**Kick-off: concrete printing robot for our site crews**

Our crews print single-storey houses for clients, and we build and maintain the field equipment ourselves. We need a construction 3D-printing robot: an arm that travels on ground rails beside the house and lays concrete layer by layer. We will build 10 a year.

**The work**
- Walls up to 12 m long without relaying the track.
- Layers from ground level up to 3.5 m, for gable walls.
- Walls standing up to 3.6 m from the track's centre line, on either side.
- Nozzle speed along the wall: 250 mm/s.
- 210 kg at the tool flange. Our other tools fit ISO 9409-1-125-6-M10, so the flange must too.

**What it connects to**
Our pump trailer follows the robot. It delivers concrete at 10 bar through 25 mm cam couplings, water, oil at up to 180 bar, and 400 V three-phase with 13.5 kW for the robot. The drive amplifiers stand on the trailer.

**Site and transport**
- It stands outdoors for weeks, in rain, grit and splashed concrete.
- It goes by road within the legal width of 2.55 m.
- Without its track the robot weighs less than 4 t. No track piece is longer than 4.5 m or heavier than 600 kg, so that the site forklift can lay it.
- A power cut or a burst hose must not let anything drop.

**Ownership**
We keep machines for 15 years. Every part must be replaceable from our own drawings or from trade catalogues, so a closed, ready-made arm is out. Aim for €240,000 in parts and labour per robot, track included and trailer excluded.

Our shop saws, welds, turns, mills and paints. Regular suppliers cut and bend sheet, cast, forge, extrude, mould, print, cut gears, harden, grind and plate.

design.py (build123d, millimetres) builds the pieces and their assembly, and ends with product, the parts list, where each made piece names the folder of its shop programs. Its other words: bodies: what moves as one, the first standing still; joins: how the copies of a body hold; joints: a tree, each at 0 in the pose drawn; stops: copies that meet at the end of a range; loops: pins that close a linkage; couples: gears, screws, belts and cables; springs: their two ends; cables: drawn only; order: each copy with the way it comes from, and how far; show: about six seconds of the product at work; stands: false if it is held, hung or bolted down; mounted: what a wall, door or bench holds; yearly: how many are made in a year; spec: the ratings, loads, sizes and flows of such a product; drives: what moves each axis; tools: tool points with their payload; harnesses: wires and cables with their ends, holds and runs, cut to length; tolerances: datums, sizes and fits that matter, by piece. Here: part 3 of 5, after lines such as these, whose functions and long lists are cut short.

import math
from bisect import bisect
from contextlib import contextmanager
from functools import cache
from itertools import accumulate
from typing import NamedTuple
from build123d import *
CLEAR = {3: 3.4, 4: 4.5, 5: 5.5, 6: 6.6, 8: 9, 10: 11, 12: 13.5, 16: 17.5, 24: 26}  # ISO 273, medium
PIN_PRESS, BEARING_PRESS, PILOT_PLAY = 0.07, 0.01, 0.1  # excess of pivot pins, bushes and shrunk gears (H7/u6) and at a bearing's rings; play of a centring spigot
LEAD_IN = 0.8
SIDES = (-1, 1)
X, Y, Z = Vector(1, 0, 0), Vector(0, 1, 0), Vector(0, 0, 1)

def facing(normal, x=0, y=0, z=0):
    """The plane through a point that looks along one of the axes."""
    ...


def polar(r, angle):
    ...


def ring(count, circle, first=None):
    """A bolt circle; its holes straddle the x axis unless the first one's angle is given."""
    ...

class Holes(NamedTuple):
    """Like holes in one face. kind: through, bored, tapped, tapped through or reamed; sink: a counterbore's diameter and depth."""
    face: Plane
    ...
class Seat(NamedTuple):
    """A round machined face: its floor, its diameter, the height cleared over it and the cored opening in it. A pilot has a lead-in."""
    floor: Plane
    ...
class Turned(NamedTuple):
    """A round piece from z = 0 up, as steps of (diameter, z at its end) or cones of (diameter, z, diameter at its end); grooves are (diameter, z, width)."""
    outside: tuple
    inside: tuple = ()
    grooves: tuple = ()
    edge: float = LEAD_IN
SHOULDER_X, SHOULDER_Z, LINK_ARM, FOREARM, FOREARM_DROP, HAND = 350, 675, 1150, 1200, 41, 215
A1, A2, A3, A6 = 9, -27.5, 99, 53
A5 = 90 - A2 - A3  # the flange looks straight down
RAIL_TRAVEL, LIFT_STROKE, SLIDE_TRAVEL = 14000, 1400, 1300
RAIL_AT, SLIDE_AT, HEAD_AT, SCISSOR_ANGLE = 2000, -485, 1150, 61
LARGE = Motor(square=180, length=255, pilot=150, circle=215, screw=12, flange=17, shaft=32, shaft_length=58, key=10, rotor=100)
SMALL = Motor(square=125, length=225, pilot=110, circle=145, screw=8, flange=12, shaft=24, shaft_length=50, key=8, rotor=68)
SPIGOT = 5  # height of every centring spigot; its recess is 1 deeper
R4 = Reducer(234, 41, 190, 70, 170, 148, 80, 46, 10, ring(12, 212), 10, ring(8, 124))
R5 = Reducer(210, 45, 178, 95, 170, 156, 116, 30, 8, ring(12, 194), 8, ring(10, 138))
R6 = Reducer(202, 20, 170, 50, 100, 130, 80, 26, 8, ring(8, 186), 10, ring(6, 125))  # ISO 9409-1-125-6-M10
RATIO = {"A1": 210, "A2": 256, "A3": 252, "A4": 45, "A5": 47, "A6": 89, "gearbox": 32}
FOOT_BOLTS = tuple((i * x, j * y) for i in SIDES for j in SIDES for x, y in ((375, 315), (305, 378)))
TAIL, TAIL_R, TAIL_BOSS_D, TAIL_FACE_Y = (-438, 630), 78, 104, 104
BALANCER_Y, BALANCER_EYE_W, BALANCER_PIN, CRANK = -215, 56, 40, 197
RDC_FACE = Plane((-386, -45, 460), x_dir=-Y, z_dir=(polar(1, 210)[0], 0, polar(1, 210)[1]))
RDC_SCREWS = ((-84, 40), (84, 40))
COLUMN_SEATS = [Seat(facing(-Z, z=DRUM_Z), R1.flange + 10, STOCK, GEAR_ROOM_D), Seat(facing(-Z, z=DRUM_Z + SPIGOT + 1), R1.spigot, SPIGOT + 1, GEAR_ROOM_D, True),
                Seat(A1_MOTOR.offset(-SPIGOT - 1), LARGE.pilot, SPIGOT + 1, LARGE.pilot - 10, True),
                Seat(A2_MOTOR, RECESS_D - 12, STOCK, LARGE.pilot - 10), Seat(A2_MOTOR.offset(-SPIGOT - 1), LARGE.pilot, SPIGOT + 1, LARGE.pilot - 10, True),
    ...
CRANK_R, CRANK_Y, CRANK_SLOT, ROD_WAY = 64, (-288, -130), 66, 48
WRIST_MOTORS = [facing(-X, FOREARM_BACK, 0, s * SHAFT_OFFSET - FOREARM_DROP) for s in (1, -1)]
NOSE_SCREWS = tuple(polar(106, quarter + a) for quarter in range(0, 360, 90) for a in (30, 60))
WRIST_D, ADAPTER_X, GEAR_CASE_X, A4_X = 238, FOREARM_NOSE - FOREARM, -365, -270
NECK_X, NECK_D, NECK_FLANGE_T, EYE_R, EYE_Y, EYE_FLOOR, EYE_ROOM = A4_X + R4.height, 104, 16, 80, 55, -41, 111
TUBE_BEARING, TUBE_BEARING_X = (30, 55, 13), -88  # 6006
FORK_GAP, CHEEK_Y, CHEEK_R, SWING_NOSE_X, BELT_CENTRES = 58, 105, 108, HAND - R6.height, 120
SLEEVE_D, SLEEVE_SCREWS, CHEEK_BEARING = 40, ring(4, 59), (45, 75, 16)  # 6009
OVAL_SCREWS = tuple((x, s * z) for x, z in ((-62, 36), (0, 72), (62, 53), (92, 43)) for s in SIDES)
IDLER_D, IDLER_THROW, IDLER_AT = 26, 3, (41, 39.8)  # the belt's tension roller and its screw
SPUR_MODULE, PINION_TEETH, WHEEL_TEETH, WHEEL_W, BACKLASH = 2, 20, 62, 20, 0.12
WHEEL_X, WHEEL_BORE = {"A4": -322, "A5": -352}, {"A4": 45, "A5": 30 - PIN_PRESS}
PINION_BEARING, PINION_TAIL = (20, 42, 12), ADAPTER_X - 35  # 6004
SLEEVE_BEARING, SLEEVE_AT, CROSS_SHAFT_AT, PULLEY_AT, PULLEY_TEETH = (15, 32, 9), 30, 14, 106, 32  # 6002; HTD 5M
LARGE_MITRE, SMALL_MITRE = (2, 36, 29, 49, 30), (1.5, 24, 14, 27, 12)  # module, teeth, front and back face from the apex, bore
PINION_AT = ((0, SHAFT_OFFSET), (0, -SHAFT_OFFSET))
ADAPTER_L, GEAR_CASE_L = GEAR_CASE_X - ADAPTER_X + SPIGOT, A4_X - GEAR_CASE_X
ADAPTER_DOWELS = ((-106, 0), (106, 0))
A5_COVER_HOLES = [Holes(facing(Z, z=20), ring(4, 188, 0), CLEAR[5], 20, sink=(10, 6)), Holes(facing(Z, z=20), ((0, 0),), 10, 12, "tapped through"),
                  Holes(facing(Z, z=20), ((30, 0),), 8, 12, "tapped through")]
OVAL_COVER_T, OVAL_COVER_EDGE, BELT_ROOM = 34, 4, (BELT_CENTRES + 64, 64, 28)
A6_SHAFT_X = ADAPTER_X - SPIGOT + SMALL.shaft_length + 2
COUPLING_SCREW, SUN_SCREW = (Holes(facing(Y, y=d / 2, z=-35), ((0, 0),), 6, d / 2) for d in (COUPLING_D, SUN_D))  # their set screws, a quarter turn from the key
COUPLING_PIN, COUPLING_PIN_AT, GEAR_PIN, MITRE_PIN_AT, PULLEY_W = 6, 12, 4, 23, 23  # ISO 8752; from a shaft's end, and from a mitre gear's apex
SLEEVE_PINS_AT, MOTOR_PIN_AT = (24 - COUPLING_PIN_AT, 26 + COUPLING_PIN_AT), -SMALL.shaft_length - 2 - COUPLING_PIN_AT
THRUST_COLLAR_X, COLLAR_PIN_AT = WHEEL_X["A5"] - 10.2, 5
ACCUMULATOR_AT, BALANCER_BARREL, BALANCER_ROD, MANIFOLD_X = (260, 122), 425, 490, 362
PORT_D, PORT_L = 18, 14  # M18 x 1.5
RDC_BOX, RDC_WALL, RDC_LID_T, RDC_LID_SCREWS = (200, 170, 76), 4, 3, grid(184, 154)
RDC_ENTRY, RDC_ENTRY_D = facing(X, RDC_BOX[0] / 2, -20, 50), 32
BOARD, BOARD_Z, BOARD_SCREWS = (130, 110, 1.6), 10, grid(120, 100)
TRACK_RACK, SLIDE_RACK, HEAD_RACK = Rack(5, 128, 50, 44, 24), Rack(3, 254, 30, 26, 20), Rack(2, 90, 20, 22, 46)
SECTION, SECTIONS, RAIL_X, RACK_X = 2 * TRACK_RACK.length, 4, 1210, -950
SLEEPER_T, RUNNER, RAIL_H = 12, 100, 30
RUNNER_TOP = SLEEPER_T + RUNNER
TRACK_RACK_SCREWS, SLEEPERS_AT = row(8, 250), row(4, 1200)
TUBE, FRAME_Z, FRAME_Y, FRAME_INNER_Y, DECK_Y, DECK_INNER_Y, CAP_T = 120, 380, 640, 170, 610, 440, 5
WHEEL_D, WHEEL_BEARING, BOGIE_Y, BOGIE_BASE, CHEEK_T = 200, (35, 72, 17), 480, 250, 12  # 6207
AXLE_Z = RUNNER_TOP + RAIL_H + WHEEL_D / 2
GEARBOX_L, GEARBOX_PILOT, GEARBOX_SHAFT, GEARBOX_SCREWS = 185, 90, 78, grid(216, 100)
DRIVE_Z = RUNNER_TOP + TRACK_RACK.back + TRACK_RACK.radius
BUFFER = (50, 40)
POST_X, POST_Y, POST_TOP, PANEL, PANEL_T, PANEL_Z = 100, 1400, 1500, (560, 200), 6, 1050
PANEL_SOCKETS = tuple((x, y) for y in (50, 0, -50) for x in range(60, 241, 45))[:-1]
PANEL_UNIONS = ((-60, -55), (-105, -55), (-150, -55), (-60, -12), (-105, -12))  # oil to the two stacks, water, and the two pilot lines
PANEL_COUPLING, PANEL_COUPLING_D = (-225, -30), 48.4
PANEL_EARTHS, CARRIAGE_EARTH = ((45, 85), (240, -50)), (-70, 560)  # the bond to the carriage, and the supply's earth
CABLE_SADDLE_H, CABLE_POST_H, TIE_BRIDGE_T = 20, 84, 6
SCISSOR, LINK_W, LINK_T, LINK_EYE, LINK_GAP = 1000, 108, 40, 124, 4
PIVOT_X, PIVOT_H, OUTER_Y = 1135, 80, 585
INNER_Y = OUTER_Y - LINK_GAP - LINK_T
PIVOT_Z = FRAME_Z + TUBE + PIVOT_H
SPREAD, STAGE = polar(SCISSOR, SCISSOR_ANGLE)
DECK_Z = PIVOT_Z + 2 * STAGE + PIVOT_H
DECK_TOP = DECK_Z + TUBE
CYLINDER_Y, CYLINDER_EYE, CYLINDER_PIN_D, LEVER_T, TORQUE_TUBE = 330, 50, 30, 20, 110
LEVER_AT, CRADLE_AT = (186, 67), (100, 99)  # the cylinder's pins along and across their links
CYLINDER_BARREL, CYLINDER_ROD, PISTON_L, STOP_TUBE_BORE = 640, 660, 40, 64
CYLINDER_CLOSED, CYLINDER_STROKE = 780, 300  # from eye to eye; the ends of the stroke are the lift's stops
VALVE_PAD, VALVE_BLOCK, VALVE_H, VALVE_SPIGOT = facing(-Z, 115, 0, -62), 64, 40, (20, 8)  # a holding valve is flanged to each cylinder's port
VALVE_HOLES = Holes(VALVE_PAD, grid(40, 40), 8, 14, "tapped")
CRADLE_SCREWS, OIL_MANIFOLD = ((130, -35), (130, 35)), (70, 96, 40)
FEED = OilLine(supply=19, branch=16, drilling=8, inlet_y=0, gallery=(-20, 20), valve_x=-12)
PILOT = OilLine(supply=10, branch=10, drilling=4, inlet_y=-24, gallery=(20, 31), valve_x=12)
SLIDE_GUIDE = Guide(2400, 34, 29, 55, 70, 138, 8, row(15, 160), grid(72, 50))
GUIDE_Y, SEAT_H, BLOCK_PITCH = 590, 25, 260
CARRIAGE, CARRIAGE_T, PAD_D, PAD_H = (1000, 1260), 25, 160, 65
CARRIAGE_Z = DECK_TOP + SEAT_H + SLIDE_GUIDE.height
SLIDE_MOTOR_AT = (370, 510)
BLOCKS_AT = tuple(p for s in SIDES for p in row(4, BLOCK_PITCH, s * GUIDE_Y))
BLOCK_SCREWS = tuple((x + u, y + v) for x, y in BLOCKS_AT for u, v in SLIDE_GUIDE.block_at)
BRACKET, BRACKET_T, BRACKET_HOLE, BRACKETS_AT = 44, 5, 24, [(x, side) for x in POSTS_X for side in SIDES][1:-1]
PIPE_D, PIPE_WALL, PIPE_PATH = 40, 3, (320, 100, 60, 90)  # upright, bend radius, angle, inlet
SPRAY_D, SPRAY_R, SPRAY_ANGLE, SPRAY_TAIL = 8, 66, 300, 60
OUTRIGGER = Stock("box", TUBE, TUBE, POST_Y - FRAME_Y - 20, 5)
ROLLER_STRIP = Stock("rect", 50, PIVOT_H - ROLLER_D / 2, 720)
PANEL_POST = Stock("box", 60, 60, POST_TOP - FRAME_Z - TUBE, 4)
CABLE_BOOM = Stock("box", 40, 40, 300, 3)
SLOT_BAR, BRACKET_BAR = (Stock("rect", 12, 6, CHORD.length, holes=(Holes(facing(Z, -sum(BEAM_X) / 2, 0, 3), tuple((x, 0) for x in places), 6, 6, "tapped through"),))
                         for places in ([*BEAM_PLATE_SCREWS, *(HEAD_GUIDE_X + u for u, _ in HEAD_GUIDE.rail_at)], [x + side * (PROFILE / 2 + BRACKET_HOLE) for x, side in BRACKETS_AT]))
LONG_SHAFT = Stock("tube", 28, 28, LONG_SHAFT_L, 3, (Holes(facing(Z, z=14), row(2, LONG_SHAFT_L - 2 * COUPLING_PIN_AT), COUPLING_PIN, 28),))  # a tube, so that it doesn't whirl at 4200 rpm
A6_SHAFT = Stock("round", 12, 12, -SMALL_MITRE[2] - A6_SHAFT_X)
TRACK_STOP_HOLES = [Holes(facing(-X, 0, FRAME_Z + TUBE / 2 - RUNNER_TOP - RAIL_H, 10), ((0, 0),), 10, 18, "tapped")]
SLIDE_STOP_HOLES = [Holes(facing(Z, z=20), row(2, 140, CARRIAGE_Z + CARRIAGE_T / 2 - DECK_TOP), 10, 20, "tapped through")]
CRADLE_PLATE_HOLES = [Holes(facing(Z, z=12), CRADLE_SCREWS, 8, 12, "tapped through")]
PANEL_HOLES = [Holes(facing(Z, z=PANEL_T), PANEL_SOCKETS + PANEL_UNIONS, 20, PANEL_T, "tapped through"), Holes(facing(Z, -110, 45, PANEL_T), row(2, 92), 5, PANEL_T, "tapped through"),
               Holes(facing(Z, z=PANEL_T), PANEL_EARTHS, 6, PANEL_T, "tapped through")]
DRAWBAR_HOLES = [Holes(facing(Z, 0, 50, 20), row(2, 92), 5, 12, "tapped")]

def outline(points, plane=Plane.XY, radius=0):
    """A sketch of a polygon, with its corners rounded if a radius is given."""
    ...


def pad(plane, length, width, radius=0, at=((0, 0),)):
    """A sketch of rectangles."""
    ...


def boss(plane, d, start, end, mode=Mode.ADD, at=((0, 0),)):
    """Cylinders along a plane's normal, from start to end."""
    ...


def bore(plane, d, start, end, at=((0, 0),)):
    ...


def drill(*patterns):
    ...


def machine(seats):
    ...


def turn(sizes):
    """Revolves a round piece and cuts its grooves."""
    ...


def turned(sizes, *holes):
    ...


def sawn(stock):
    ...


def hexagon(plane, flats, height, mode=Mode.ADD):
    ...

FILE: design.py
def make_cylinder_barrel():
    """The piston runs from the base to a stop tube, which lies against the gland."""
    base = CYLINDER_CLOSED - CYLINDER_ROD
    with BuildPart() as barrel:
        boss(facing(Y), 72, -CYLINDER_EYE / 2, CYLINDER_EYE / 2)
        extrude(pad(facing(X), CYLINDER_EYE - 4, 60), 80)
        for d, start, end in ((95, 80, CYLINDER_BARREL - 40), (108, 150, 180), (108, CYLINDER_BARREL - 50, CYLINDER_BARREL)):
            boss(facing(X), d, start, end)
        extrude(pad(VALVE_PAD, VALVE_BLOCK, VALVE_BLOCK, 4), VALVE_PAD.origin.Z)
        bore(facing(X), 80, base, base + PISTON_L + CYLINDER_STROKE)
        bore(facing(X), STOP_TUBE_BORE, 100, CYLINDER_BARREL - 60)
        bore(facing(X), 45.1, 100, CYLINDER_BARREL)
        bore(facing(Y), CYLINDER_PIN_D, -CYLINDER_EYE, CYLINDER_EYE)
        bore(VALVE_PAD, FEED.drilling, VALVE_PAD.origin.Z, 0)
        machine([Seat(VALVE_PAD.offset(-VALVE_SPIGOT[1] - 1), VALVE_SPIGOT[0], VALVE_SPIGOT[1] + 1, pilot=True)])
        drill(VALVE_HOLES)
    return barrel.part


def piston_rod(eye_d, eye_w, pin, rod_d, piston_d, length):
    with BuildPart() as rod:
        boss(facing(Y), eye_d, -eye_w / 2, eye_w / 2)
        boss(facing(X), rod_d, -length, 0)
        boss(facing(X), piston_d - 0.1, -length, PISTON_L - length)
        bore(facing(Y), pin, -eye_w, eye_w)
    return rod.part


def make_cylinder_rod():
    return piston_rod(72, CYLINDER_EYE, CYLINDER_PIN_D, 45, 80, CYLINDER_ROD)


def make_holding_valve():
    """Its spigot holds the hose-burst valve, and reaches into the cylinder's port."""
    with BuildPart() as valve:
        extrude(pad(Plane.XY, VALVE_BLOCK, VALVE_BLOCK, 4), VALVE_H)
        boss(Plane.XY, VALVE_SPIGOT[0] - 2 * PILOT_PLAY, -VALVE_SPIGOT[1], 0)
        chamfer(valve.edges().group_by(Axis.Z)[0], LEAD_IN)
        hexagon(facing(X, VALVE_BLOCK / 2, 0, VALVE_H / 2), 27, 24)  # the load-holding cartridge
        bore(Plane.XY, CLEAR[8], 0, VALVE_H, VALVE_HOLES.at)
    return valve.part


def make_oil_manifold():
    """A tee for the feed and one for the pilot line."""
    length, width, height = OIL_MANIFOLD
    middle = CRADLE_SCREWS[0][0]
    with BuildPart() as manifold:
        extrude(pad(Plane.XY, length, width, 4, [(middle, 0)]), height)
        for line in (FEED, PILOT):
            x, z = line.gallery
            bore(facing(X, middle, line.inlet_y, z), line.drilling, -length / 2, x + line.drilling)
            bore(facing(Y, middle + x, 0, z), line.drilling, -width / 2, width / 2)
        bore(Plane.XY, CLEAR[8], 0, height, CRADLE_SCREWS)
    return manifold.part


def make_balancer_cylinder():
    with BuildPart() as cylinder:
        boss(facing(Y), 140, -BALANCER_EYE_W / 2, BALANCER_EYE_W / 2)
        fillet(cylinder.edges().filter_by(GeomType.CIRCLE), 8)
        for d, start, end in ((52, 50, 80), (78, 76, BALANCER_BARREL), (98, 345, 412)):
            boss(facing(X), d, start, end)
        extrude(pad(facing(X, MANIFOLD_X), 54, 2 * ACCUMULATOR_AT[1] + 54, 26), 40)
        boss(facing(Z, 382), 20, 0, ACCUMULATOR_AT[1] + 50)
        boss(facing(-Y, 382, 0, 78), 56, 0, 46)  # pressure gauge
        for side in SIDES:
            bore(facing(X, MANIFOLD_X, 0, side * ACCUMULATOR_AT[1]), PORT_D, 0, PORT_L + 4)
        bore(facing(X), 60, 92, BALANCER_BARREL - 40)
        bore(facing(X), 40.1, 100, BALANCER_BARREL)
        bore(facing(Y), BALANCER_PIN, -BALANCER_EYE_W, BALANCER_EYE_W)
    return cylinder.part


def make_accumulator():
    with BuildPart() as accumulator:
        boss(facing(X), 124, -76, 76)
        fillet(accumulator.edges().filter_by(GeomType.CIRCLE), 52)
        boss(facing(X), 36, -100, MANIFOLD_X - ACCUMULATOR_AT[0])
        boss(facing(X, MANIFOLD_X - ACCUMULATOR_AT[0]), PORT_D, 0, PORT_L)
        hexagon(facing(-X, -100), 24, 14)
    return accumulator.part


def make_balancer_rod():
    return piston_rod(80, BALANCER_EYE_W + 8, BALANCER_PIN, 40, 60, BALANCER_ROD)


def make_bellows():
    folds = [(42, -12), (42, 1), *((56 if k % 2 else 38, 15 * k) for k in range(1, 15))]  # its cuff is drawn over the barrel
    with BuildPart() as bellows:
        revolve(outline([*folds, (20.5, 214), (20.5, 211), *((r - 3, z - (z == 210) * 2) for r, z in folds[::-1])], Plane.XZ), Axis.Z)
    return bellows.part


def make_corner_bracket():
    with BuildPart() as bracket:
        extrude(outline([(0, 0), (BRACKET, 0), (BRACKET, 4), (4, BRACKET), (0, BRACKET)]), 18, both=True)
        extrude(pad(Plane.XY, BRACKET, BRACKET, at=[(BRACKET / 2 + BRACKET_T,) * 2]), 14, both=True, mode=Mode.SUBTRACT)
        for leg in (facing(Y, x=BRACKET_HOLE), facing(X, y=BRACKET_HOLE)):
            bore(leg, CLEAR[6], 0, BRACKET_T)
    return bracket.part


def make_slot_nut():
    return sawn(SLOT_BAR._replace(length=22, holes=(Holes(facing(Z, z=SLOT_BAR.h / 2), ((0, 0),), 6, SLOT_BAR.h),)))


def make_panel_socket():
    """A feed-through with a mouth at each end; it screws into the panel, whose face is z = 0."""
    with BuildPart() as socket:
        boss(Plane.XY, 20, -16, 0)
        hexagon(Plane.XY, 30, 5)
        boss(Plane.XY, 23, 5, 20)
    return socket.part


def make_stop_button():
    with BuildPart() as station:
        extrude(pad(Plane.XY, 108, 40, 6), 4)
        extrude(pad(Plane.XY, 72, 72, 8), 56)
        boss(Plane.XY, 24, 56, 72)
        boss(Plane.XY, 40, 72, 86)
        bore(Plane.XY, CLEAR[5], 0, 4, PANEL_HOLES[1].at)
    return station.part


def make_wire_encoder():
    with BuildPart() as encoder:
        extrude(pad(Plane.XY, 108, 60, 6), 4)
        extrude(pad(Plane.XY, 74, 60, 6), 84)
        boss(Plane.XY, 16, 84, 104)
        boss(facing(Y, z=46), 58, 0, 70)
        bore(Plane.XY, CLEAR[5], 0, 4, DRAWBAR_HOLES[0].at)
    return encoder.part


def make_cable_saddle(height=CABLE_SADDLE_H):
    """A post with a stud, and a bar along x for the cable strap."""
    with BuildPart() as saddle:
        boss(Plane.XY, 8, -10, 0)
        hexagon(Plane.XY, 13, height - 4)
        extrude(pad(Plane.XY.offset(height), 44, 12, 3), -4)
    return saddle.part


def make_grommet():
    return turned(Turned(((RDC_ENTRY_D + 6, 3), (RDC_ENTRY_D, 3 + RDC_WALL), (RDC_ENTRY_D + 6, 6 + RDC_WALL)), ((20, 6 + RDC_WALL),)))


def make_hose_coupling():
    with BuildPart() as coupling:
        turn(Turned(((48, 24), (60, 64), (42, 100)), ((PIPE_D, 20), (28, 100))))
        extrude(pad(Plane.XY.offset(34), 12, 8, 2, [(0, -33), (0, 33)]), 62)  # cam levers
    return coupling.part


def make_hose_tail():
    with BuildPart() as tail:
        hexagon(Plane.XY.offset(-10), 14, 22)
        bore(Plane.XY, SPRAY_D, -10, 0)
        bore(Plane.XY, 5, 0, 12)
    return tail.part


def make_blind_cap():
    return turned(Turned(((SPRAY_D - 2.1, 2), (SPRAY_D - 0.2, 5)), edge=0.3))


# ---- The assembly, step by step: each step records its copies' places, bodies and joins
# Screws go in with thread lock, and the flanges of the gear rooms with flange sealant
PLACES, BODIES, JOINS, ORDER, JOINTS, LOOPS, COUPLES = {}, {"track": []}, [], [[]], [], [], []


def on(frame, plane, x=0, y=0, z=0):
    return frame * plane.location * Pos(x, y, z)


def point(frame, x=0, y=0, z=0):
    return [round(v, 3) for v in (frame * Pos(x, y, z)).position]


def way(frame, v=Z):
    return [round(c, 6) for c in (frame * Pos(v)).position - frame.position]


def copies(piece, body, places):
    names = []
    for place in places if isinstance(places, list) else [places]:
        PLACES.setdefault(piece, []).append(place)
        names.append(f"{piece}-{len(PLACES[piece])}")
    BODIES.setdefault(body, []).extend(names)
    return names


def put(names, side=None, travel=0, **more):
    ORDER[-1].append({"put": names, **({"from": list(side), "travel": travel} if travel and ORDER[-1] else {}), **more})


def join(names, how, others):
    """Joins copies to one other copy, or to as many in turn."""
    JOINS.extend([name, others[k * len(others) // len(names)], how] for k, name in enumerate(names))


def fit(piece, body, places, side=None, travel=60, back=Z, **joins):
    """Puts copies of a piece, from one side or else each along its own axis "back"."""
    places = places if isinstance(places, list) else [places]
    names, steps = copies(piece, body, places), {}
    for name, place in zip(names, places):
        steps.setdefault(tuple(side or way(place, back)), []).append(name)
    for toward, step in steps.items():
        put(step, toward, travel)
    for how, others in joins.items():
        join(names, how, others)
    return names


def screws(d, length, body, frame, at, z=0, beyond=5):
    return fit(f"Screw M{d}x{length}", body, [frame * Pos(x, y, z) for x, y in at], travel=length + beyond)


@contextmanager
def group(name, side=None, travel=0):
    """What is put inside is built aside, and then comes from one side."""
    ORDER.append([])
    yield
    steps = ORDER.pop()
    first = not ORDER[-1]
    ORDER[-1].append({"group": name, "steps": steps})
    put([f"@{name}"], side, 0 if first else travel)


def joint(name, fixed, moves, frame, axis=Z, kind="hinge", **more):
    JOINTS.append({"name": name, "type": kind, "on": fixed, "moves": moves, "at": point(frame), "axis": way(frame, axis), **more})


def couple(follows, drive, between, **more):
    COUPLES.append({"follows": follows, "drive": drive, "between": between, **more})


MOTORS = {}


def fit_motor(axis, m, body, frame, rotor_frame=None, runs_in=None, hub=None, travel=180):
    """A servo motor with its screws; its rotor is a body of its own. A hub goes onto its shaft first, on the bench: the key drives it, and a set screw keeps it on."""
    size = "Large" if m is LARGE else "Small"
    fixed = [copies(f"{size} motor {part}", body, frame)[0] for part in ("housing", "stator", "bearing", "brake", "resolver")]
    rotor = copies(f"{size} motor rotor", f"{axis} rotor", rotor_frame or frame)
    if hub:
        piece, screw = hub
        with group(f"{axis} motor", way(frame), travel):
            put(fixed + rotor)
            fit(piece, f"{axis} rotor", frame, back=-Z, travel=90)
            fit("Hub screw", f"{axis} rotor", on(frame, screw.face), travel=10)
    else:
        put(fixed + rotor, way(frame), travel)
    screws(m.screw, 35 if m is LARGE else 25, body, frame, ring(4, m.circle), m.flange)
    joint(f"{axis} rotor", runs_in or body, f"{axis} rotor", axial(-LARGE_MITRE[2] - 6) if runs_in else frame)
    MOTORS[axis] = (m, frame, [fixed[0], rotor[0]])
    return rotor


def reducer(axis, r, case_body, carrier_body, frame, carrier_frame):
    """The parts of a reducer, but for its input."""
    return [*copies(f"{axis} reducer case", case_body, frame), *copies(f"{axis} reducer carrier", carrier_body, carrier_frame),
            *copies(f"{axis} main bearing", case_body, [frame * Pos(0, 0, z) for z in (5, 0.84 * r.height - 23)]), *copies(f"{axis} lip seal", case_body, frame * Pos(0, 0, r.height - 22.5))]


def gear_down(axis, follower, sign, output="case"):
    couple(follower, axis, [f"{axis} reducer input-1", f"{axis} reducer {output}-1"], ratio=sign * RATIO[axis], unit=True)


def rolled(rack, frame, x, z):
    """The place of a pinion that meshes at x along its rack."""
    return frame * Pos(x, rack.radius, z) * Rot(0, 0, -90 - math.degrees(x / rack.radius))


def fit_pinion(axis, at, shaft, screw=(12, 25), washer=3):
    """A keyed pinion, put on warm and held by an end screw."""
    body, end = f"{axis} pinion", on(at, facing(-Z))
    pinion = fit(f"{axis.capitalize()} pinion", body, at, back=-Z, press=shaft)
    fit(f"End washer {screw[0]}", body, end, travel=10)
    screws(*screw, body, end, [(0, 0)], washer)
    return pinion


def fit_rack_drive(axis, body, rack, rack_copy, pinion_at, case_at):
    output_at, motor_at = pinion_at * Pos(0, 0, GEARBOX_SHAFT), Pos(0, 0, GEARBOX_L)
    output, sun = copies("Gearbox output", f"{axis} pinion", output_at), copies("Gearbox sun", f"{axis} rotor", output_at * motor_at)
    small = 2 * (rack.radius + rack.module) < GEARBOX_PILOT  # such a pinion passes the hole on its shaft
    with group(f"{axis} gearbox", way(case_at), 120):
        put(copies("Gearbox case", body, case_at) + output + sun)
        pinion = small and fit_pinion(axis, pinion_at, output)
    screws(12, 35, body, case_at, GEARBOX_SCREWS, 16)
    pinion = pinion or fit_pinion(axis, pinion_at, output)
    join(fit_motor(axis, LARGE, body, case_at * motor_at * Rot(0, 0, 90 * (axis == "slide")), output_at * motor_at), "press", sun)
    joint(f"{axis} pinion", body, f"{axis} pinion", output_at)
    couple(f"{axis} pinion", axis, pinion + rack_copy, ratio=-math.degrees(1 / rack.radius), unit=True)
    couple(f"{axis} rotor", f"{axis} pinion", sun + output, ratio=RATIO["gearbox"], unit=True)


ALONG_Y = Rot(0, 0, 90)
TRACK_START = -RAIL_AT - (SECTIONS * SECTION - RAIL_TRAVEL) / 2


def lay_track():
    """Four welded sections, anchored end to end."""
    for k in range(SECTIONS):
        mid = TRACK_START + (k + 0.5) * SECTION
        with group(f"track section {k + 1}", Z, 200):
            runners = fit("Rail runner", "track", [Pos(s * RAIL_X, mid, SLEEPER_T + RUNNER / 2) * ALONG_Y for s in SIDES], Z)
            sleepers = fit("Sleeper", "track", [Pos(0, mid + y, SLEEPER_T / 2) for y, _ in SLEEPERS_AT], -Z)
            runners += fit("Rack runner", "track", Pos(RACK_X, mid, SLEEPER_T + RUNNER / 2) * ALONG_Y, Z)
            for runner in runners:
                join(sleepers, "weld", [runner])
            fit("Hook strip", "track", [Pos(s * (RAIL_X - RUNNER / 2 - 20), mid, RUNNER_TOP - 14) * ALONG_Y for s in SIDES], Z, weld=runners[:2])
            fit("Rail", "track", [Pos(s * RAIL_X, mid, RUNNER_TOP + RAIL_H / 2) * ALONG_Y for s in SIDES], Z, weld=runners[:2])
            for s in SIDES:
                rack_at = facing(X, RACK_X, mid + s * SECTION / 4, RUNNER_TOP + TRACK_RACK.back).location
                fit("Track rack", "track", rack_at, Z)
                screws(10, 35, "track", on(rack_at, facing(Y, y=TRACK_RACK.module - 24)), TRACK_RACK_SCREWS)


def fit_track_stops():
    ends = ((-1, -RAIL_AT, ["Rail-1", "Rail-2"]), (1, RAIL_TRAVEL - RAIL_AT, [f"Rail-{2 * SECTIONS - 1}", f"Rail-{2 * SECTIONS}"]))
    for end, y, rails in ends:
        y += end * (FRAME_Y + TUBE / 2 + BUFFER[1])
        places = [Plane((s * RAIL_X - end * 10, y, RUNNER_TOP + RAIL_H), x_dir=Y * end, z_dir=X * end).location for s in SIDES]
        fit("Track stop", "track", places, Z, weld=rails)
        fit("Buffer", "track", [on(p, TRACK_STOP_HOLES[0].face) for p in places])


STACKS = {"left": Pos(-PIVOT_X, 0, PIVOT_Z), "right": Rot(0, 0, 180) * Pos(-PIVOT_X, 0, PIVOT_Z)}
LUG_Y = OUTER_Y + LINK_T + LINK_GAP
PANEL_AT = Plane((POST_X, POST_Y + PANEL_POST.w / 2, PANEL_Z), x_dir=-X, z_dir=Y).location
DRAWBAR_AT = Pos(-POST_X, FRAME_Y + TUBE / 2, FRAME_Z + 50)


def both_sides(stack, y, u, w, angle=0):
    """Places in the front and rear frames of a stack, with z outward."""
    along, up = polar(1, angle)
    return [stack * Plane((u, s * y, w), x_dir=(along, 0, up), z_dir=Y * s).location for s in SIDES]


def upright(places, up):
    """The same places, turned about z so that y points up (1) or down (-1)."""
    return [p * Rot(0, 0, 0 if way(p, Y)[2] * up > 0 else 180) for p in places]


def weld_ladder(body, end_piece, z, outer_y, inner_y):
    """Four long tubes between two capped end tubes."""
    ends = fit(end_piece, body, Pos(-RAIL_X, 0, z + TUBE / 2) * ALONG_Y)
    tubes = fit("Long tube", body, [Pos(0, y, z + TUBE / 2) for y in (-outer_y, -inner_y, inner_y, outer_y)], X, weld=ends)
    ends += fit(end_piece, body, Pos(RAIL_X, 0, z + TUBE / 2) * ALONG_Y, X)
    join(tubes, "weld", ends[1:])
    fit("Tube cap", body, [facing(Y * j, i * RAIL_X, j * (outer_y + TUBE / 2 - CAP_T), z + TUBE / 2).location for i in SIDES for j in SIDES], weld=ends)
    return ends, tubes


def weld_tie_bridge(body, at, along, out, tube):
    fit("Tie bridge", body, Plane(at, x_dir=along, z_dir=along.cross(out)).offset(-TIE_BRIDGE_T / 2).location, out, 20, weld=tube)


def build_undercarriage():
    body, top = "undercarriage", FRAME_Z + TUBE
    ends, tubes = weld_ladder(body, "Frame end", FRAME_Z, FRAME_Y, FRAME_INNER_Y)
    outer = [tubes[0], tubes[3]]
    struts = fit("Outer strut", body, [Pos(0, s * (FRAME_Y + FRAME_INNER_Y) / 2, top - TUBE / 2) * ALONG_Y for s in SIDES], Z, 130, weld=outer)
    join(struts, "weld", tubes[1:3])
    join(tubes[1:3], "weld", fit("Middle strut", body, Pos(0, 0, top - TUBE / 2) * ALONG_Y, Z, 130))
    strips = fit("Roller strip", body, [stack * Pos(710, s * (LUG_Y + LINK_T / 2), ROLLER_STRIP.h / 2 - PIVOT_H) for stack in STACKS.values() for s in SIDES], Z, weld=outer + outer[::-1])
    lugs_at = upright([p for stack in STACKS.values() for p in both_sides(stack, OUTER_Y, 0, 0)], 1)
    lugs = fit("Pivot lug", body, lugs_at, Z, weld=outer + outer[::-1])
    fit("Wheel cheek", body, [facing(X, i * RAIL_X + x, j * BOGIE_Y, AXLE_Z).location for i in SIDES for j in SIDES for x in (-42 - CHEEK_T, 42)], -Z, weld=ends)
    fit("Rail hook", body, [Plane((i * (RAIL_X - 98), j * (FRAME_Y + 30) - i * 10, FRAME_Z), x_dir=X * -i, z_dir=Y * i).location for j in SIDES for i in SIDES], -Z, weld=outer)
    fit("Striker", body, facing(-Y, 20, -FRAME_Y - 20, FRAME_Z).location, -Z, weld=outer[:1])
    gearbox_at = facing(X, RACK_X - TRACK_RACK.width / 2 + GEARBOX_SHAFT, 0, DRIVE_Z).location
    join(tubes[1:3], "weld", fit("Drive bracket", body, gearbox_at * Pos(0, 0, -20), -Z))
    fit("Drawbar lug", body, DRAWBAR_AT, Y, weld=outer[1:])
    outrigger = fit("Outrigger", body, Pos(POST_X, FRAME_Y + (TUBE + OUTRIGGER.length) / 2, top - TUBE / 2) * ALONG_Y, Y, weld=outer[1:])
    post = fit("Panel post", body, Pos(POST_X, POST_Y, top + PANEL_POST.length / 2) * Rot(0, 90, 0), Z, weld=outrigger)
    fit("Tube cap", body, facing(Y, POST_X, FRAME_Y + TUBE / 2 + OUTRIGGER.length, top - TUBE / 2).location, weld=outrigger)
    panel = fit("Connector panel", body, PANEL_AT, weld=post)
    fit("Hose coupling", body, on(PANEL_AT, facing(-Z, *PANEL_COUPLING, 15)), weld=panel)
    for z in (POST_TOP - 40, top + 190):
        weld_tie_bridge(body, (POST_X, POST_Y - PANEL_POST.w / 2, z), Z, -Y, post)
    weld_tie_bridge(body, (POST_X - TUBE / 2, 800, FRAME_Z + 25), Y, -X, outrigger)
    weld_tie_bridge(body, (-300, FRAME_INNER_Y + TUBE / 2, FRAME_Z + 25), X, Y, tubes[2:3])
    fit("Post plug", body, Pos(POST_X, POST_Y, POST_TOP), travel=25, press=post)
    fit("Flanged bush", body, lugs_at, back=-Z, press=lugs)
    for k, (i, y) in enumerate((i, j * BOGIE_Y + s * BOGIE_BASE / 2) for i in SIDES for j in SIDES for s in SIDES):
        name, at = f"wheel {k + 1}", facing(X * i, i * (RAIL_X - 40), y, AXLE_Z).location
        with group(name, -Z, 250):
            wheel = fit("Wheel" if i < 0 else "Floating wheel", name, at)
            for z, back in ((0, -Z), (80 - WHEEL_BEARING[2], Z)):
                outer_ring = copies("Wheel bearing outer ring", name, at * Pos(0, 0, z))
                put(outer_ring + copies("Wheel bearing inner ring", body, at * Pos(0, 0, z)), way(at, back), 30)
                join(outer_ring, "press", wheel)
                if not z:
                    fit("Wheel spacer", body, at * Pos(0, 0, WHEEL_BEARING[2]), travel=70)
        fit("Support ring", body, [at * Pos(0, 0, z) for z in (-2, 80)], -Z, 150)
        axle = fit("Axle", body, at * Pos(0, 0, -20), travel=130)
        fit("Circlip 35", body, at * Pos(0, 0, -15.55), back=-Z, travel=10, snap=axle)
        joint(name, body, name, at * Pos(0, 0, 40))
        couple(name, "rail", wheel + [f"Rail-{1 + (i > 0)}"], friction=True)
    rack_at = PLACES["Track rack"][1]
    fit_rack_drive("rail", body, TRACK_RACK, ["Track rack-2"], rolled(TRACK_RACK, rack_at, -rack_at.position.Y, -TRACK_RACK.width / 2), gearbox_at)
    fit("Panel socket", body, [PANEL_AT * Pos(x, y, PANEL_T) for x, y in PANEL_SOCKETS])
    fit("Bulkhead union", body, [PANEL_AT * Pos(x, y, PANEL_T) for x, y in PANEL_UNIONS])
    fit("Earth screw", body, [on(PANEL_AT, facing(-Z, *PANEL_EARTHS[0])), PANEL_AT * Pos(*PANEL_EARTHS[1], PANEL_T)])
    for piece, frame, holes in (("Emergency stop", PANEL_AT, PANEL_HOLES[1]), ("Lift encoder", DRAWBAR_AT, DRAWBAR_HOLES[0])):
        fit(piece, body, on(frame, holes.face))
        screws(5, 12, body, on(frame, holes.face), holes.at, 4)
    return strips


def pin_links(body, places, links, clips=True):
    """Pins that pass the bushes and are pressed into the links, whose outer faces are at these places."""
    pins = fit("Scissor pin", body, [p * Pos(0, 0, -LINK_T - 6) for p in places], travel=110, press=links)
    if clips:
        fit("Circlip 35", body, [p * Pos(0, 0, -LINK_T - 1.55) for p in places], back=-Z, travel=10, snap=pins)


def fit_rollers(body, places, links, clips):
    for side, place in zip(("front", "rear"), places):
        name, at = f"{body} {side} roller", place * Pos(0, 0, LINK_GAP)
        with group(name, way(at), 60):
            roller = fit("Roller", name, at)
            fit("Flanged bush", name, at, back=-Z, press=roller)
        joint(name, body, name, at * Pos(0, 0, LINK_T / 2))
    pin_links(body, places, links, clips)


MANIFOLDS_AT, VALVES_AT = {}, {}


def build_stack(name, stack):
    """Two stages of scissors, with two cylinders between the lower outer frame and the upper inner one."""
    rise, fall, inner_face, outer_face = SCISSOR_ANGLE, 180 - SCISSOR_ANGLE, INNER_Y + LINK_T, OUTER_Y + LINK_T
    frames = {"lower inner": (0, 0, rise), "lower outer": (SPREAD, 0, fall), "upper inner": (0, STAGE, rise), "upper outer": (0, 2 * STAGE, -rise)}
    arms = {"lower outer": ("Cradle cheek", CRADLE_AT), "upper inner": ("Lift lever", LEVER_AT)}
    tubes = dict(zip(frames, ("Inner tie", "Cradle tube", "Lever tube", "Outer tie")))
    bodies, links, eyes = {f: f"{name} {f}" for f in frames}, {}, {}

    def hinge(u, w):
        return on(stack, facing(Y, u, 0, w))

    def pin(f, u, w, clips=True):
        pin_links(bodies[f], both_sides(stack, inner_face, u, w), links[f], clips)

    for f, (u, w, angle) in frames.items():
        body, inner = bodies[f], "inner" in f
        with group(body, way(stack, X) if f == "lower outer" else Z, 500):
            tube = fit(tubes[f], body, stack * Pos(u, 0, w) * ALONG_Y)
            if f in arms:
                piece, (along, across) = arms[f]
                slant = angle + math.degrees(math.atan2(across, along))
                eyes[f] = Vector(u, w) + Vector(polar(math.hypot(along, across), slant))
                cheeks = [fit(piece, body, both_sides(stack, y, u, w, slant), travel=320, weld=tube) for y in (CYLINDER_Y - CYLINDER_EYE / 2 - 1 - LEVER_T, CYLINDER_Y + CYLINDER_EYE / 2 + 1)]
            places = both_sides(stack, INNER_Y if inner else OUTER_Y, u, w, angle)
            links[f] = fit("Inner link" if inner else "Outer link", body, places, weld=tube)
            if f == "lower outer":
                at = stack * Pos(u, 0, w) * Rot(0, SCISSOR_ANGLE, 180) * Pos(0, 0, TORQUE_TUBE / 2)
                join(cheeks[0], "weld", fit("Cradle plate", body, at))
                manifold_at = MANIFOLDS_AT[name] = on(at, CRADLE_PLATE_HOLES[0].face)
                fit("Oil manifold", body, manifold_at)
                screws(8, 50, body, manifold_at, CRADLE_SCREWS, OIL_MANIFOLD[2])
            if not inner:
                fit("Flanged bush", body, [p * Pos(x, 0, 0) for p in places for x in (SCISSOR / 2, SCISSOR)], back=-Z, press=links[f])
        if f == "lower inner":
            pin(f, 0, 0, False)
        elif f == "lower outer":
            pin("lower inner", SPREAD / 2, STAGE / 2)
            fit_rollers(body, both_sides(stack, outer_face, SPREAD, 0), links[f], False)
        elif f == "upper inner":
            pin(f, 0, STAGE, False)
        else:
            pin("lower inner", SPREAD, STAGE)
            pin("upper inner", SPREAD / 2, 1.5 * STAGE)
            fit_rollers(bodies["upper inner"], both_sides(stack, inner_face, SPREAD, 2 * STAGE), links["upper inner"], True)
    low, high = eyes.values()
    reach = high - low
    for side, s in zip(("front", "rear"), SIDES):
        barrel, rod = f"{name} {side} barrel", f"{name} {side} rod"
        at = stack * Pos(low.X, s * CYLINDER_Y, low.Y) * Rot(0, -math.degrees(math.atan2(reach.Y, reach.X)), 0)
        eye = at * Pos(reach.length, 0, 0)
        put(copies("Cylinder barrel", barrel, at) + copies("Cylinder rod", rod, eye), way(at, -Z + X), 200)
        for body, frame in ((bodies["lower outer"], at), (bodies["upper inner"], eye)):
            pin_at = on(frame, facing(Y * s), z=-52)
            eye_pin = fit("Cylinder pin", body, pin_at, travel=105)
            fit("Circlip 30", body, pin_at * Pos(0, 0, 4.45), back=-Z, travel=10, snap=eye_pin)
        valve_at = VALVES_AT[barrel] = on(at, VALVE_PAD)
        fit("Holding valve", barrel, valve_at)
        screws(8, 50, barrel, valve_at, VALVE_HOLES.at, VALVE_H)
        joint(barrel, bodies["lower outer"], barrel, at, Y)
        joint(rod, barrel, rod, at * Pos(CYLINDER_BARREL - 30, 0, 0), X, "slide")
        LOOPS.append({"between": [rod, bodies["upper inner"]], "at": point(eye), "axis": way(eye, Y)})
    joint(bodies["lower inner"], "undercarriage", bodies["lower inner"], hinge(0, 0))
    joint(bodies["lower outer"], bodies["lower inner"], bodies["lower outer"], hinge(SPREAD / 2, STAGE / 2))
    joint(bodies["upper inner"], bodies["lower outer"], bodies["upper inner"], hinge(0, STAGE))
    joint(bodies["upper outer"], bodies["lower inner"], bodies["upper outer"], hinge(SPREAD, STAGE))
    # The two "slot" loops are open rollers on flat strips, kept there by the weight
    for first, second, u, w, more in ((bodies["upper outer"], "upper inner", SPREAD / 2, 1.5 * STAGE, {}), ("deck", "upper outer", 0, 2 * STAGE, {}),
                                      ("undercarriage", "lower outer", SPREAD, 0, {"type": "slot", "along": [1, 0, 0]}), ("deck", "upper inner", SPREAD, 2 * STAGE, {"type": "slot", "along": [1, 0, 0]})):
        LOOPS.append({"between": [first, bodies[second]], "at": point(hinge(u, w)), "axis": [0, 1, 0], **more})
    return links["upper outer"]


def build_deck():
    body = "deck"
    ends, tubes = weld_ladder(body, "Deck end", DECK_Z, DECK_Y, DECK_INNER_Y)
    outer = [tubes[0], tubes[3]]
    fit("Roller strip", body, [stack * Pos(710, s * (OUTER_Y + LINK_T / 2 + 2), DECK_Z - PIVOT_Z - ROLLER_STRIP.h / 2) for stack in STACKS.values() for s in SIDES], -Z, weld=outer + outer[::-1])
    lugs_at = upright([p for stack in STACKS.values() for p in both_sides(stack, LUG_Y, 0, 2 * STAGE)], -1)
    lugs = fit("Pivot lug", body, lugs_at, -Z, weld=outer + outer[::-1])
    join(tubes[1:3], "weld", fit("Deck sheet", body, Pos(0, 0, DECK_TOP)))  # stitch welds
    seats_y = (-GUIDE_Y, SLIDE_RACK_AT.position.Y - 16, GUIDE_Y)
    fit("Guide seat", body, [Pos(0, y, DECK_TOP + SEAT_H / 2) for y in seats_y], weld=[tubes[0], *tubes[2:]])
    fit("Flanged bush", body, lugs_at, back=-Z, press=lugs)
    for s in SIDES:
        rail_at = Pos(0, s * GUIDE_Y, DECK_TOP + SEAT_H)
        fit("Slide rail", body, rail_at)  # levelled on shims
        screws(8, 30, body, rail_at, SLIDE_GUIDE.rail_at, SLIDE_GUIDE.rail_h - 12)
    return ends


CARRIAGE_AT = Pos(SLIDE_AT, 0, CARRIAGE_Z)
SLIDE_RACK_AT = Pos(0, SLIDE_MOTOR_AT[1] - SLIDE_RACK.radius, DECK_TOP + SEAT_H + SLIDE_RACK.width / 2)
BOOM_AT = CARRIAGE_AT * Pos(0, CARRIAGE[1] / 2 + 60, CARRIAGE_T + CABLE_BOOM.h / 2)


def build_carriage():
    body = "carriage"
    base = fit("Carriage plate", body, CARRIAGE_AT)
    pads = [Pos((a[0] + b[0]) / 2, (a[1] + b[1]) / 2, CARRIAGE_T) * Rot(0, 0, math.degrees(math.atan2(a[1] - b[1], a[0] - b[0]))) for a, b in zip(FOOT_BOLTS[::2], FOOT_BOLTS[1::2])]
    fit("Foot pad", body, [CARRIAGE_AT * p for p in pads], weld=base)
    fit("Earth screw", body, CARRIAGE_AT * Pos(*CARRIAGE_EARTH, CARRIAGE_T))
    boom = fit("Cable boom", body, BOOM_AT * ALONG_Y, weld=base)
    fit("Boom plug", body, [on(BOOM_AT, facing(Y * s, y=s * CABLE_BOOM.length / 2)) for s in SIDES], travel=25, press=boom)


def fit_cross_slide(deck_ends):
    places = [Plane((s * (SLIDE_TRAVEL / 2 + CARRIAGE[0] / 2 + BUFFER[1] + 20), 0, DECK_TOP), x_dir=Y * -s, z_dir=X * -s).location for s in SIDES]
    stops = fit("Slide stop", "deck", places, Z, weld=deck_ends)
    fit("Gusset", "deck", [p * Pos(x, 0, 0) * Rot(0, 90, 0) for p in places for x in (-122, 110)], Z, 130, weld=stops)
    fit("Buffer", "deck", [on(p, SLIDE_STOP_HOLES[0].face, x, y) for p in places for x, y in SLIDE_STOP_HOLES[0].at])
    fit("Slide rack", "deck", SLIDE_RACK_AT)
    screws(8, 45, "deck", SLIDE_RACK_AT * Pos(0, -16, 0), SLIDE_GUIDE.rail_at, SLIDE_RACK.width / 2)
    fit("Slide block", "carriage", [CARRIAGE_AT * Pos(x, y, -SLIDE_GUIDE.height) for x, y in BLOCKS_AT], -X, 1250)
    with group("carriage", Z, 150):
        build_carriage()
    screws(8, 25, "carriage", CARRIAGE_AT, BLOCK_SCREWS, CARRIAGE_T - 10)
    pinion_at = rolled(SLIDE_RACK, SLIDE_RACK_AT, SLIDE_AT + SLIDE_MOTOR_AT[0], CARRIAGE_Z + CARRIAGE_T - GEARBOX_SHAFT - SLIDE_RACK_AT.position.Z)
    fit_rack_drive("slide", "carriage", SLIDE_RACK, ["Slide rack-1"], pinion_at, CARRIAGE_AT * Pos(*SLIDE_MOTOR_AT, CARRIAGE_T))


FOOT_AT = CARRIAGE_AT * Pos(0, 0, CARRIAGE_T + PAD_H) * Rot(0, 0, 180)
COLUMN_AT = FOOT_AT * Rot(0, 0, A1)
SHOULDER_AT = COLUMN_AT * Pos(SHOULDER_X, 0, SHOULDER_Z)
LINK_AT = SHOULDER_AT * Rot(0, A2, 0)
ELBOW_AT = LINK_AT * Pos(LINK_ARM, 0, 0)
FOREARM_AT = ELBOW_AT * Rot(0, A3, 0)
WRIST_AT = FOREARM_AT * Pos(FOREARM, 0, -FOREARM_DROP)
SWING_AT = WRIST_AT * Rot(0, A5, 0)
FLANGE_AT = SWING_AT * Rot(-A6, 0, 0)
BEAM_AT = FLANGE_AT * Pos(HAND, 0, 0) * Rot(0, -90, 0)
PRINT_HEAD_AT = BEAM_AT * Pos(HEAD_AT, 0, 0)
RDC_AT = on(COLUMN_AT, RDC_FACE)


def mitre_at(frame, hub, mate, size, driven):
    """A mitre gear whose hub and mate lie those ways from the apex; the driven one turns a gap to its mate."""
    return frame * Plane((0, 0, 0), x_dir=mate, z_dir=hub).location * Rot(0, 0, 180 / size[1] * driven)


def fit_bearing(name, inner_body, outer_body, at, back, shaft=None, housing=None, travel=40):
    rings = copies(f"{name} inner ring", inner_body, at), copies(f"{name} outer ring", outer_body, at)
    put(rings[0] + rings[1], way(at, back), travel)
    for part, seat in zip(rings, (shaft, housing)):
        if seat:
            join(part, "press", seat)


def cross_pin(size, body, frame, z, parts, moves=(X * 45,)):
    pin = copies(f"Spring pin {size}", body, on(frame, facing(X, z=z)))
    put(pin, path=[way(frame, move) for move in moves])
    join(parts, "press", pin)


def fit_cartridge(name, body, frame, mate, driven):
    """A cross shaft of the A6 train in its sleeve, with its bearings and mitre gear."""
    at, gear_at = on(frame, facing(-Y)), mitre_at(frame, -Y, mate, SMALL_MITRE, driven)
    with group(name, way(at), 130):
        shaft = fit("Cross shaft", name, gear_at * Pos(0, 0, CROSS_SHAFT_AT))
        sleeve = [f"Bearing sleeve-{len(PLACES['Cross shaft'])}"]
        fit_bearing("Sleeve bearing", name, body, at * Pos(0, 0, SLEEVE_AT), -Z, shaft, sleeve)
        fit("Bearing sleeve", body, at * Pos(0, 0, SLEEVE_AT), travel=110)
        fit_bearing("Sleeve bearing", name, body, at * Pos(0, 0, SLEEVE_AT + 61), Z, shaft, sleeve)
        cross_pin("4x24", name, gear_at, MITRE_PIN_AT, shaft + fit("Small mitre gear", name, gear_at, back=-Z, press=shaft))
    screws(5, 16, body, at, SLEEVE_SCREWS, SLEEVE_AT + 33)
    joint(name, body, name, at * Pos(0, 0, SLEEVE_AT + 35))
    return shaft, sleeve, gear_at


def axial(x, frame=WRIST_AT):
    return on(frame, facing(X, x))

def build_wrist_drive():
    """The adapter with the pinions of A4 and A5, their long shafts and the A6 motor."""
    adapter = fit("Wrist adapter", "forearm", axial(ADAPTER_X - SPIGOT))
    for axis, (x, y) in zip(WHEEL_X, PINION_AT):
        rotor, off = f"{axis} rotor", Pos(x, y, 0)
        for z, back in ((ADAPTER_X, -Z), (GEAR_CASE_X - PINION_BEARING[2], Z)):
            fit_bearing("Pinion bearing", rotor, "forearm", axial(z) * off, back, [f"{axis} pinion shaft-1"], adapter)
        pinion = fit(f"{axis} pinion shaft", rotor, axial(PINION_TAIL) * off, travel=130)
        fit("Circlip 20", rotor, axial(ADAPTER_X - 1.3) * off, back=-Z, travel=40, snap=pinion)
    fit("Dowel 8x20", "forearm", [axial(GEAR_CASE_X - 11) * Pos(x, y, 0) for x, y in ADAPTER_DOWELS], press=adapter)
    for axis, motor in zip(WHEEL_X, WRIST_MOTORS):
        rotor, at = f"{axis} rotor", on(FOREARM_AT, motor)
        shaft_at = at * Pos(0, 0, -SMALL.shaft_length - 2 - LONG_SHAFT.length / 2)
        sleeve_at = shaft_at * Pos(0, 0, -LONG_SHAFT.length / 2 - 26)
        sleeve = fit("Shaft coupling", rotor, sleeve_at)
        tube = fit("Long shaft", rotor, shaft_at * Rot(0, 90, 0), way(at))
        hub = fit("Motor coupling", rotor, at)
        for frame, z, parts in ((sleeve_at, SLEEVE_PINS_AT[0], sleeve + [f"{axis} pinion shaft-1"]), (sleeve_at, SLEEVE_PINS_AT[1], sleeve + tube), (at, MOTOR_PIN_AT, hub + tube)):
            cross_pin("6x36", rotor, frame, z, parts)
    motor_at = on(WRIST_AT, facing(-X, ADAPTER_X - SPIGOT))
    fit_motor("A6", SMALL, "forearm", motor_at, runs_in="wrist", hub=("A6 coupling", COUPLING_SCREW))


def fit_wrist():
    forward, near = way(WRIST_AT, X), way(WRIST_AT, Y)
    screws(10, 70, "forearm", axial(ADAPTER_X - SPIGOT), NOSE_SCREWS, ADAPTER_L - 30)
    fit("Gear case", "forearm", axial(GEAR_CASE_X), travel=80)
    with group("wrist body", forward, 200):
        wrist = fit("Wrist body", "wrist", WRIST_AT)
        driver = copies("Large mitre gear", "A5 tube", mitre_at(WRIST_AT, -X, Y, LARGE_MITRE, False))
        put(driver, path=[[40 * c for c in forward], [120 * c for c in near]])
        tube = fit("A5 tube", "A5 tube", axial(WHEEL_X["A5"]), back=-Z, travel=190, press=driver)
        fit_bearing("Tube bearing", "A5 tube", "wrist", axial(TUBE_BEARING_X - TUBE_BEARING[2]), -Z, tube, wrist, 280)
        fit("Bearing spacer", "wrist", axial(NECK_X + SPIGOT), back=-Z, travel=260)
        needles = copies("Needle bearing 12", "A5 tube", axial(-LARGE_MITRE[2] - 12))
        put(needles, path=[[30 * c for c in forward], [120 * c for c in near]])
        join(needles, "press", tube)
        hollow = copies("A4 reducer input", "A4 input", axial(A4_X))
        put(reducer("A4", R4, "forearm", "wrist", axial(A4_X), axial(A4_X)) + hollow, way(WRIST_AT, -X), 170)
        screws(10, 70, "wrist", on(WRIST_AT, facing(-X, A4_X + 15)), R4.carrier_at)
        fit("Needle bearing 30", "A4 input", axial(WHEEL_X["A4"]), back=-Z, press=hollow)
        fit("A4 wheel", "A4 input", axial(WHEEL_X["A4"]), back=-Z, press=hollow)
        fit("A5 wheel", "A5 tube", axial(WHEEL_X["A5"]), back=-Z, press=tube)
        first_at = mitre_at(WRIST_AT, -X, -Y, SMALL_MITRE, False)
        first = copies("Small mitre gear", "A6 rotor", first_at)
        for names in (copies("Thrust washer", "A6 rotor", first_at * Pos(0, 0, SMALL_MITRE[3])), first):
            put(names, path=[[25 * c for c in forward], [120 * c for c in near]])
        shaft = fit("A6 shaft", "A6 rotor", WRIST_AT * Pos(A6_SHAFT_X + A6_SHAFT.length / 2, 0, 0), back=-X, travel=350, press=first)
        cross_pin("4x24", "A6 rotor", first_at, MITRE_PIN_AT, shaft + first, (X * -120,))
        cross_pin("4x24", "A6 rotor", axial(THRUST_COLLAR_X), COLLAR_PIN_AT, shaft + fit("Thrust collar", "A6 rotor", axial(THRUST_COLLAR_X), back=-Z, press=shaft))
    join(shaft, "press", ["A6 coupling-1"])  # it plugs in by its flat, and draws out with the wrist
    screws(10, 160, "forearm", axial(A4_X), R4.case_at, R4.flange_t)
    swing = fit("Swing housing", "swing", SWING_AT, back=X, travel=220)
    rear_shaft, sleeve, rear_gear_at = fit_cartridge("A6 rear shaft", "wrist", WRIST_AT, -X, True)
    fit_bearing("Cheek bearing", "wrist", "swing", on(WRIST_AT, facing(-Y), z=SLEEVE_AT + 46), Z, sleeve, swing, 70)
    front_at = SWING_AT * Pos(BELT_CENTRES, 0, 0)
    front_shaft, _, front_gear_at = fit_cartridge("A6 front shaft", "swing", front_at, X, False)
    inward = facing(-Y, y=EYE_Y + R5.height)
    a5_at, a6_at = on(SWING_AT, inward), axial(SWING_NOSE_X, SWING_AT)
    with group("A5 reducer", near, 100):
        shaft = copies("A5 reducer input", "A5 input", a5_at)
        put(reducer("A5", R5, "swing", "wrist", a5_at, on(WRIST_AT, inward)) + shaft)
        driven = fit("Large mitre gear", "A5 input", mitre_at(WRIST_AT, Y, -X, LARGE_MITRE, True), back=-Z, press=shaft)
    outward = facing(Y, y=EYE_Y + R5.height)
    screws(8, 90, "wrist", on(WRIST_AT, outward), R5.carrier_at, -19)
    screws(8, 50, "swing", on(SWING_AT, outward), R5.case_at, -9)
    fit("A5 cover", "swing", on(SWING_AT, outward))
    screws(5, 25, "swing", on(SWING_AT, outward), A5_COVER_HOLES[0].at, 14)
    fit("Oil plug", "swing", on(SWING_AT, outward, z=20))
    last_at = mitre_at(front_at, X, -Y, SMALL_MITRE, True)
    with group("A6 reducer", way(a6_at), 60):
        put(reducer("A6", R6, "swing", "beam", a6_at, on(BEAM_AT, facing(-Z, z=R6.height))))
        with group("A6 input", way(a6_at, -Z), 40):  # the input shaft comes loose with its reducer, and stands on the anvil while its gear is pressed on
            shaft = fit("A6 reducer input", "A6 input", last_at * Pos(0, 0, SWING_NOSE_X - BELT_CENTRES))
            last = fit("Small mitre gear", "A6 input", last_at, back=-Z, press=shaft)
            cross_pin("4x24", "A6 input", last_at, MITRE_PIN_AT, shaft + last)
    screws(8, 30, "swing", a6_at, R6.case_at, R6.flange_t)
    cover_at, pin_z = on(SWING_AT, facing(-Y, y=-CHEEK_Y)), PULLEY_AT + PULLEY_W / 2
    pulleys = fit("Pulley", "A6 rear shaft", rear_gear_at * Pos(0, 0, PULLEY_AT))
    cross_pin("4x40", "A6 rear shaft", rear_gear_at, pin_z, rear_shaft + pulleys)
    fit("Belt", "swing", on(SWING_AT, facing(-Y, y=-PULLEY_AT), z=4))
    pulleys = pulleys + fit("Pulley", "A6 front shaft", on(front_gear_at, facing(-Z, z=PULLEY_AT + PULLEY_W)), back=-Z)  # its flange lies outside, and keeps the belt on
    cross_pin("4x40", "A6 front shaft", front_gear_at, pin_z, front_shaft + pulleys[1:], (X * -55, Z * 40))
    fit("Tension roller", "swing", cover_at * Pos(*IDLER_AT))  # its rim turns with the belt
    screws(6, 25, "swing", cover_at, [IDLER_AT], 15)
    fit("Belt cover", "swing", cover_at)
    screws(6, 35, "swing", cover_at, OVAL_SCREWS, OVAL_COVER_T - 9)

    joint("A4 input", "forearm", "A4 input", axial(A4_X + 30))
    joint("A5 tube", "wrist", "A5 tube", axial(TUBE_BEARING_X))
    joint("A5 input", "wrist", "A5 input", on(WRIST_AT, outward, z=-60))
    joint("A6 input", "swing", "A6 input", a6_at * Pos(0, 0, 10))
    gear_down("A4", "A4 input", -1, "carrier")
    gear_down("A5", "A5 input", 1)
    gear_down("A6", "A6 input", -1, "carrier")
    couple("A4 rotor", "A4 input", ["A4 pinion shaft-1", "A4 wheel-1"], ratio=WHEEL_TEETH / PINION_TEETH)
    couple("A5 tube", "A5 input", driver + driven, ratio=1)
    couple("A5 rotor", "A5 tube", ["A5 pinion shaft-1", "A5 wheel-1"], ratio=WHEEL_TEETH / PINION_TEETH)
    couple("A6 front shaft", "A6 input", ["Small mitre gear-3"] + last, ratio=-1)
    couple("A6 rear shaft", "A6 front shaft", pulleys, belt="Belt-1")
    couple("A6 rotor", "A6 rear shaft", first + ["Small mitre gear-2"], ratio=1)


def fit_saddles(body, frame, holes, angles, posts=0):
    for k, ((x, y), angle) in enumerate(zip(holes.at, angles)):
        fit("Cable post" if k < posts else "Cable saddle", body, on(frame, holes.face, x, y) * Rot(0, 0, angle), travel=15)


def fit_balancer():
    tail = COLUMN_AT * Pos(TAIL[0], BALANCER_Y, TAIL[1])
    reach = (tail.inverse() * LINK_AT * Pos(0, BALANCER_Y, CRANK)).position
    at = tail * Rot(0, -math.degrees(math.atan2(reach.Z, reach.X)), 0)
    eye = at * Pos(reach.length, 0, 0)
    put([*copies("Balancer cylinder", "balancer", at), *copies("Accumulator", "balancer", [at * Pos(ACCUMULATOR_AT[0], 0, s * ACCUMULATOR_AT[1]) for s in SIDES]),
         *copies("Balancer rod", "balancer rod", eye), *copies("Bellows", "balancer", on(at, facing(X, BALANCER_BARREL)))], path=[way(at, Z * 27 - X * 108), [0, 0, 400]],
        turn={"at": point(eye), "axis": way(eye, Y), "angle": 14})
    fit("Tail pin", "column", on(tail, facing(-Y, y=97)), travel=140, press=["Column-1"])
    fit("Crank pin", "link arm", on(eye, facing(-Y, y=CRANK_SLOT / 2 + 34)), travel=150, press=["Link arm-1"])
    fit("Sealing cap", "column", on(COLUMN_AT, COLUMN_SEATS[-1].floor), press=["Column-1"])
    joint("balancer", "column", "balancer", at, Y)
    joint("balancer rod", "balancer", "balancer rod", at * Pos(BALANCER_BARREL - 20, 0, 0), X, "slide")
    LOOPS.append({"between": ["balancer rod", "link arm"], "at": point(eye), "axis": way(eye, Y)})


def fit_converter():
    box = fit("Converter box", "column", RDC_AT, back=X, travel=300)
    fit("Washer M6", "column", [RDC_AT * Pos(x, y, RDC_WALL) for x, y in RDC_SCREWS], travel=80)
    screws(6, 16, "column", RDC_AT, RDC_SCREWS, RDC_WALL + 1.6)
    fit("Grommet", "column", on(RDC_AT, RDC_ENTRY, z=-3 - RDC_WALL), travel=20, snap=box)
    fit("Converter board", "column", RDC_AT * Pos(0, 0, BOARD_Z), travel=80)
    fit("Tapping screw", "column", [RDC_AT * Pos(x, y, BOARD_Z + BOARD[2]) for x, y in BOARD_SCREWS], travel=15)
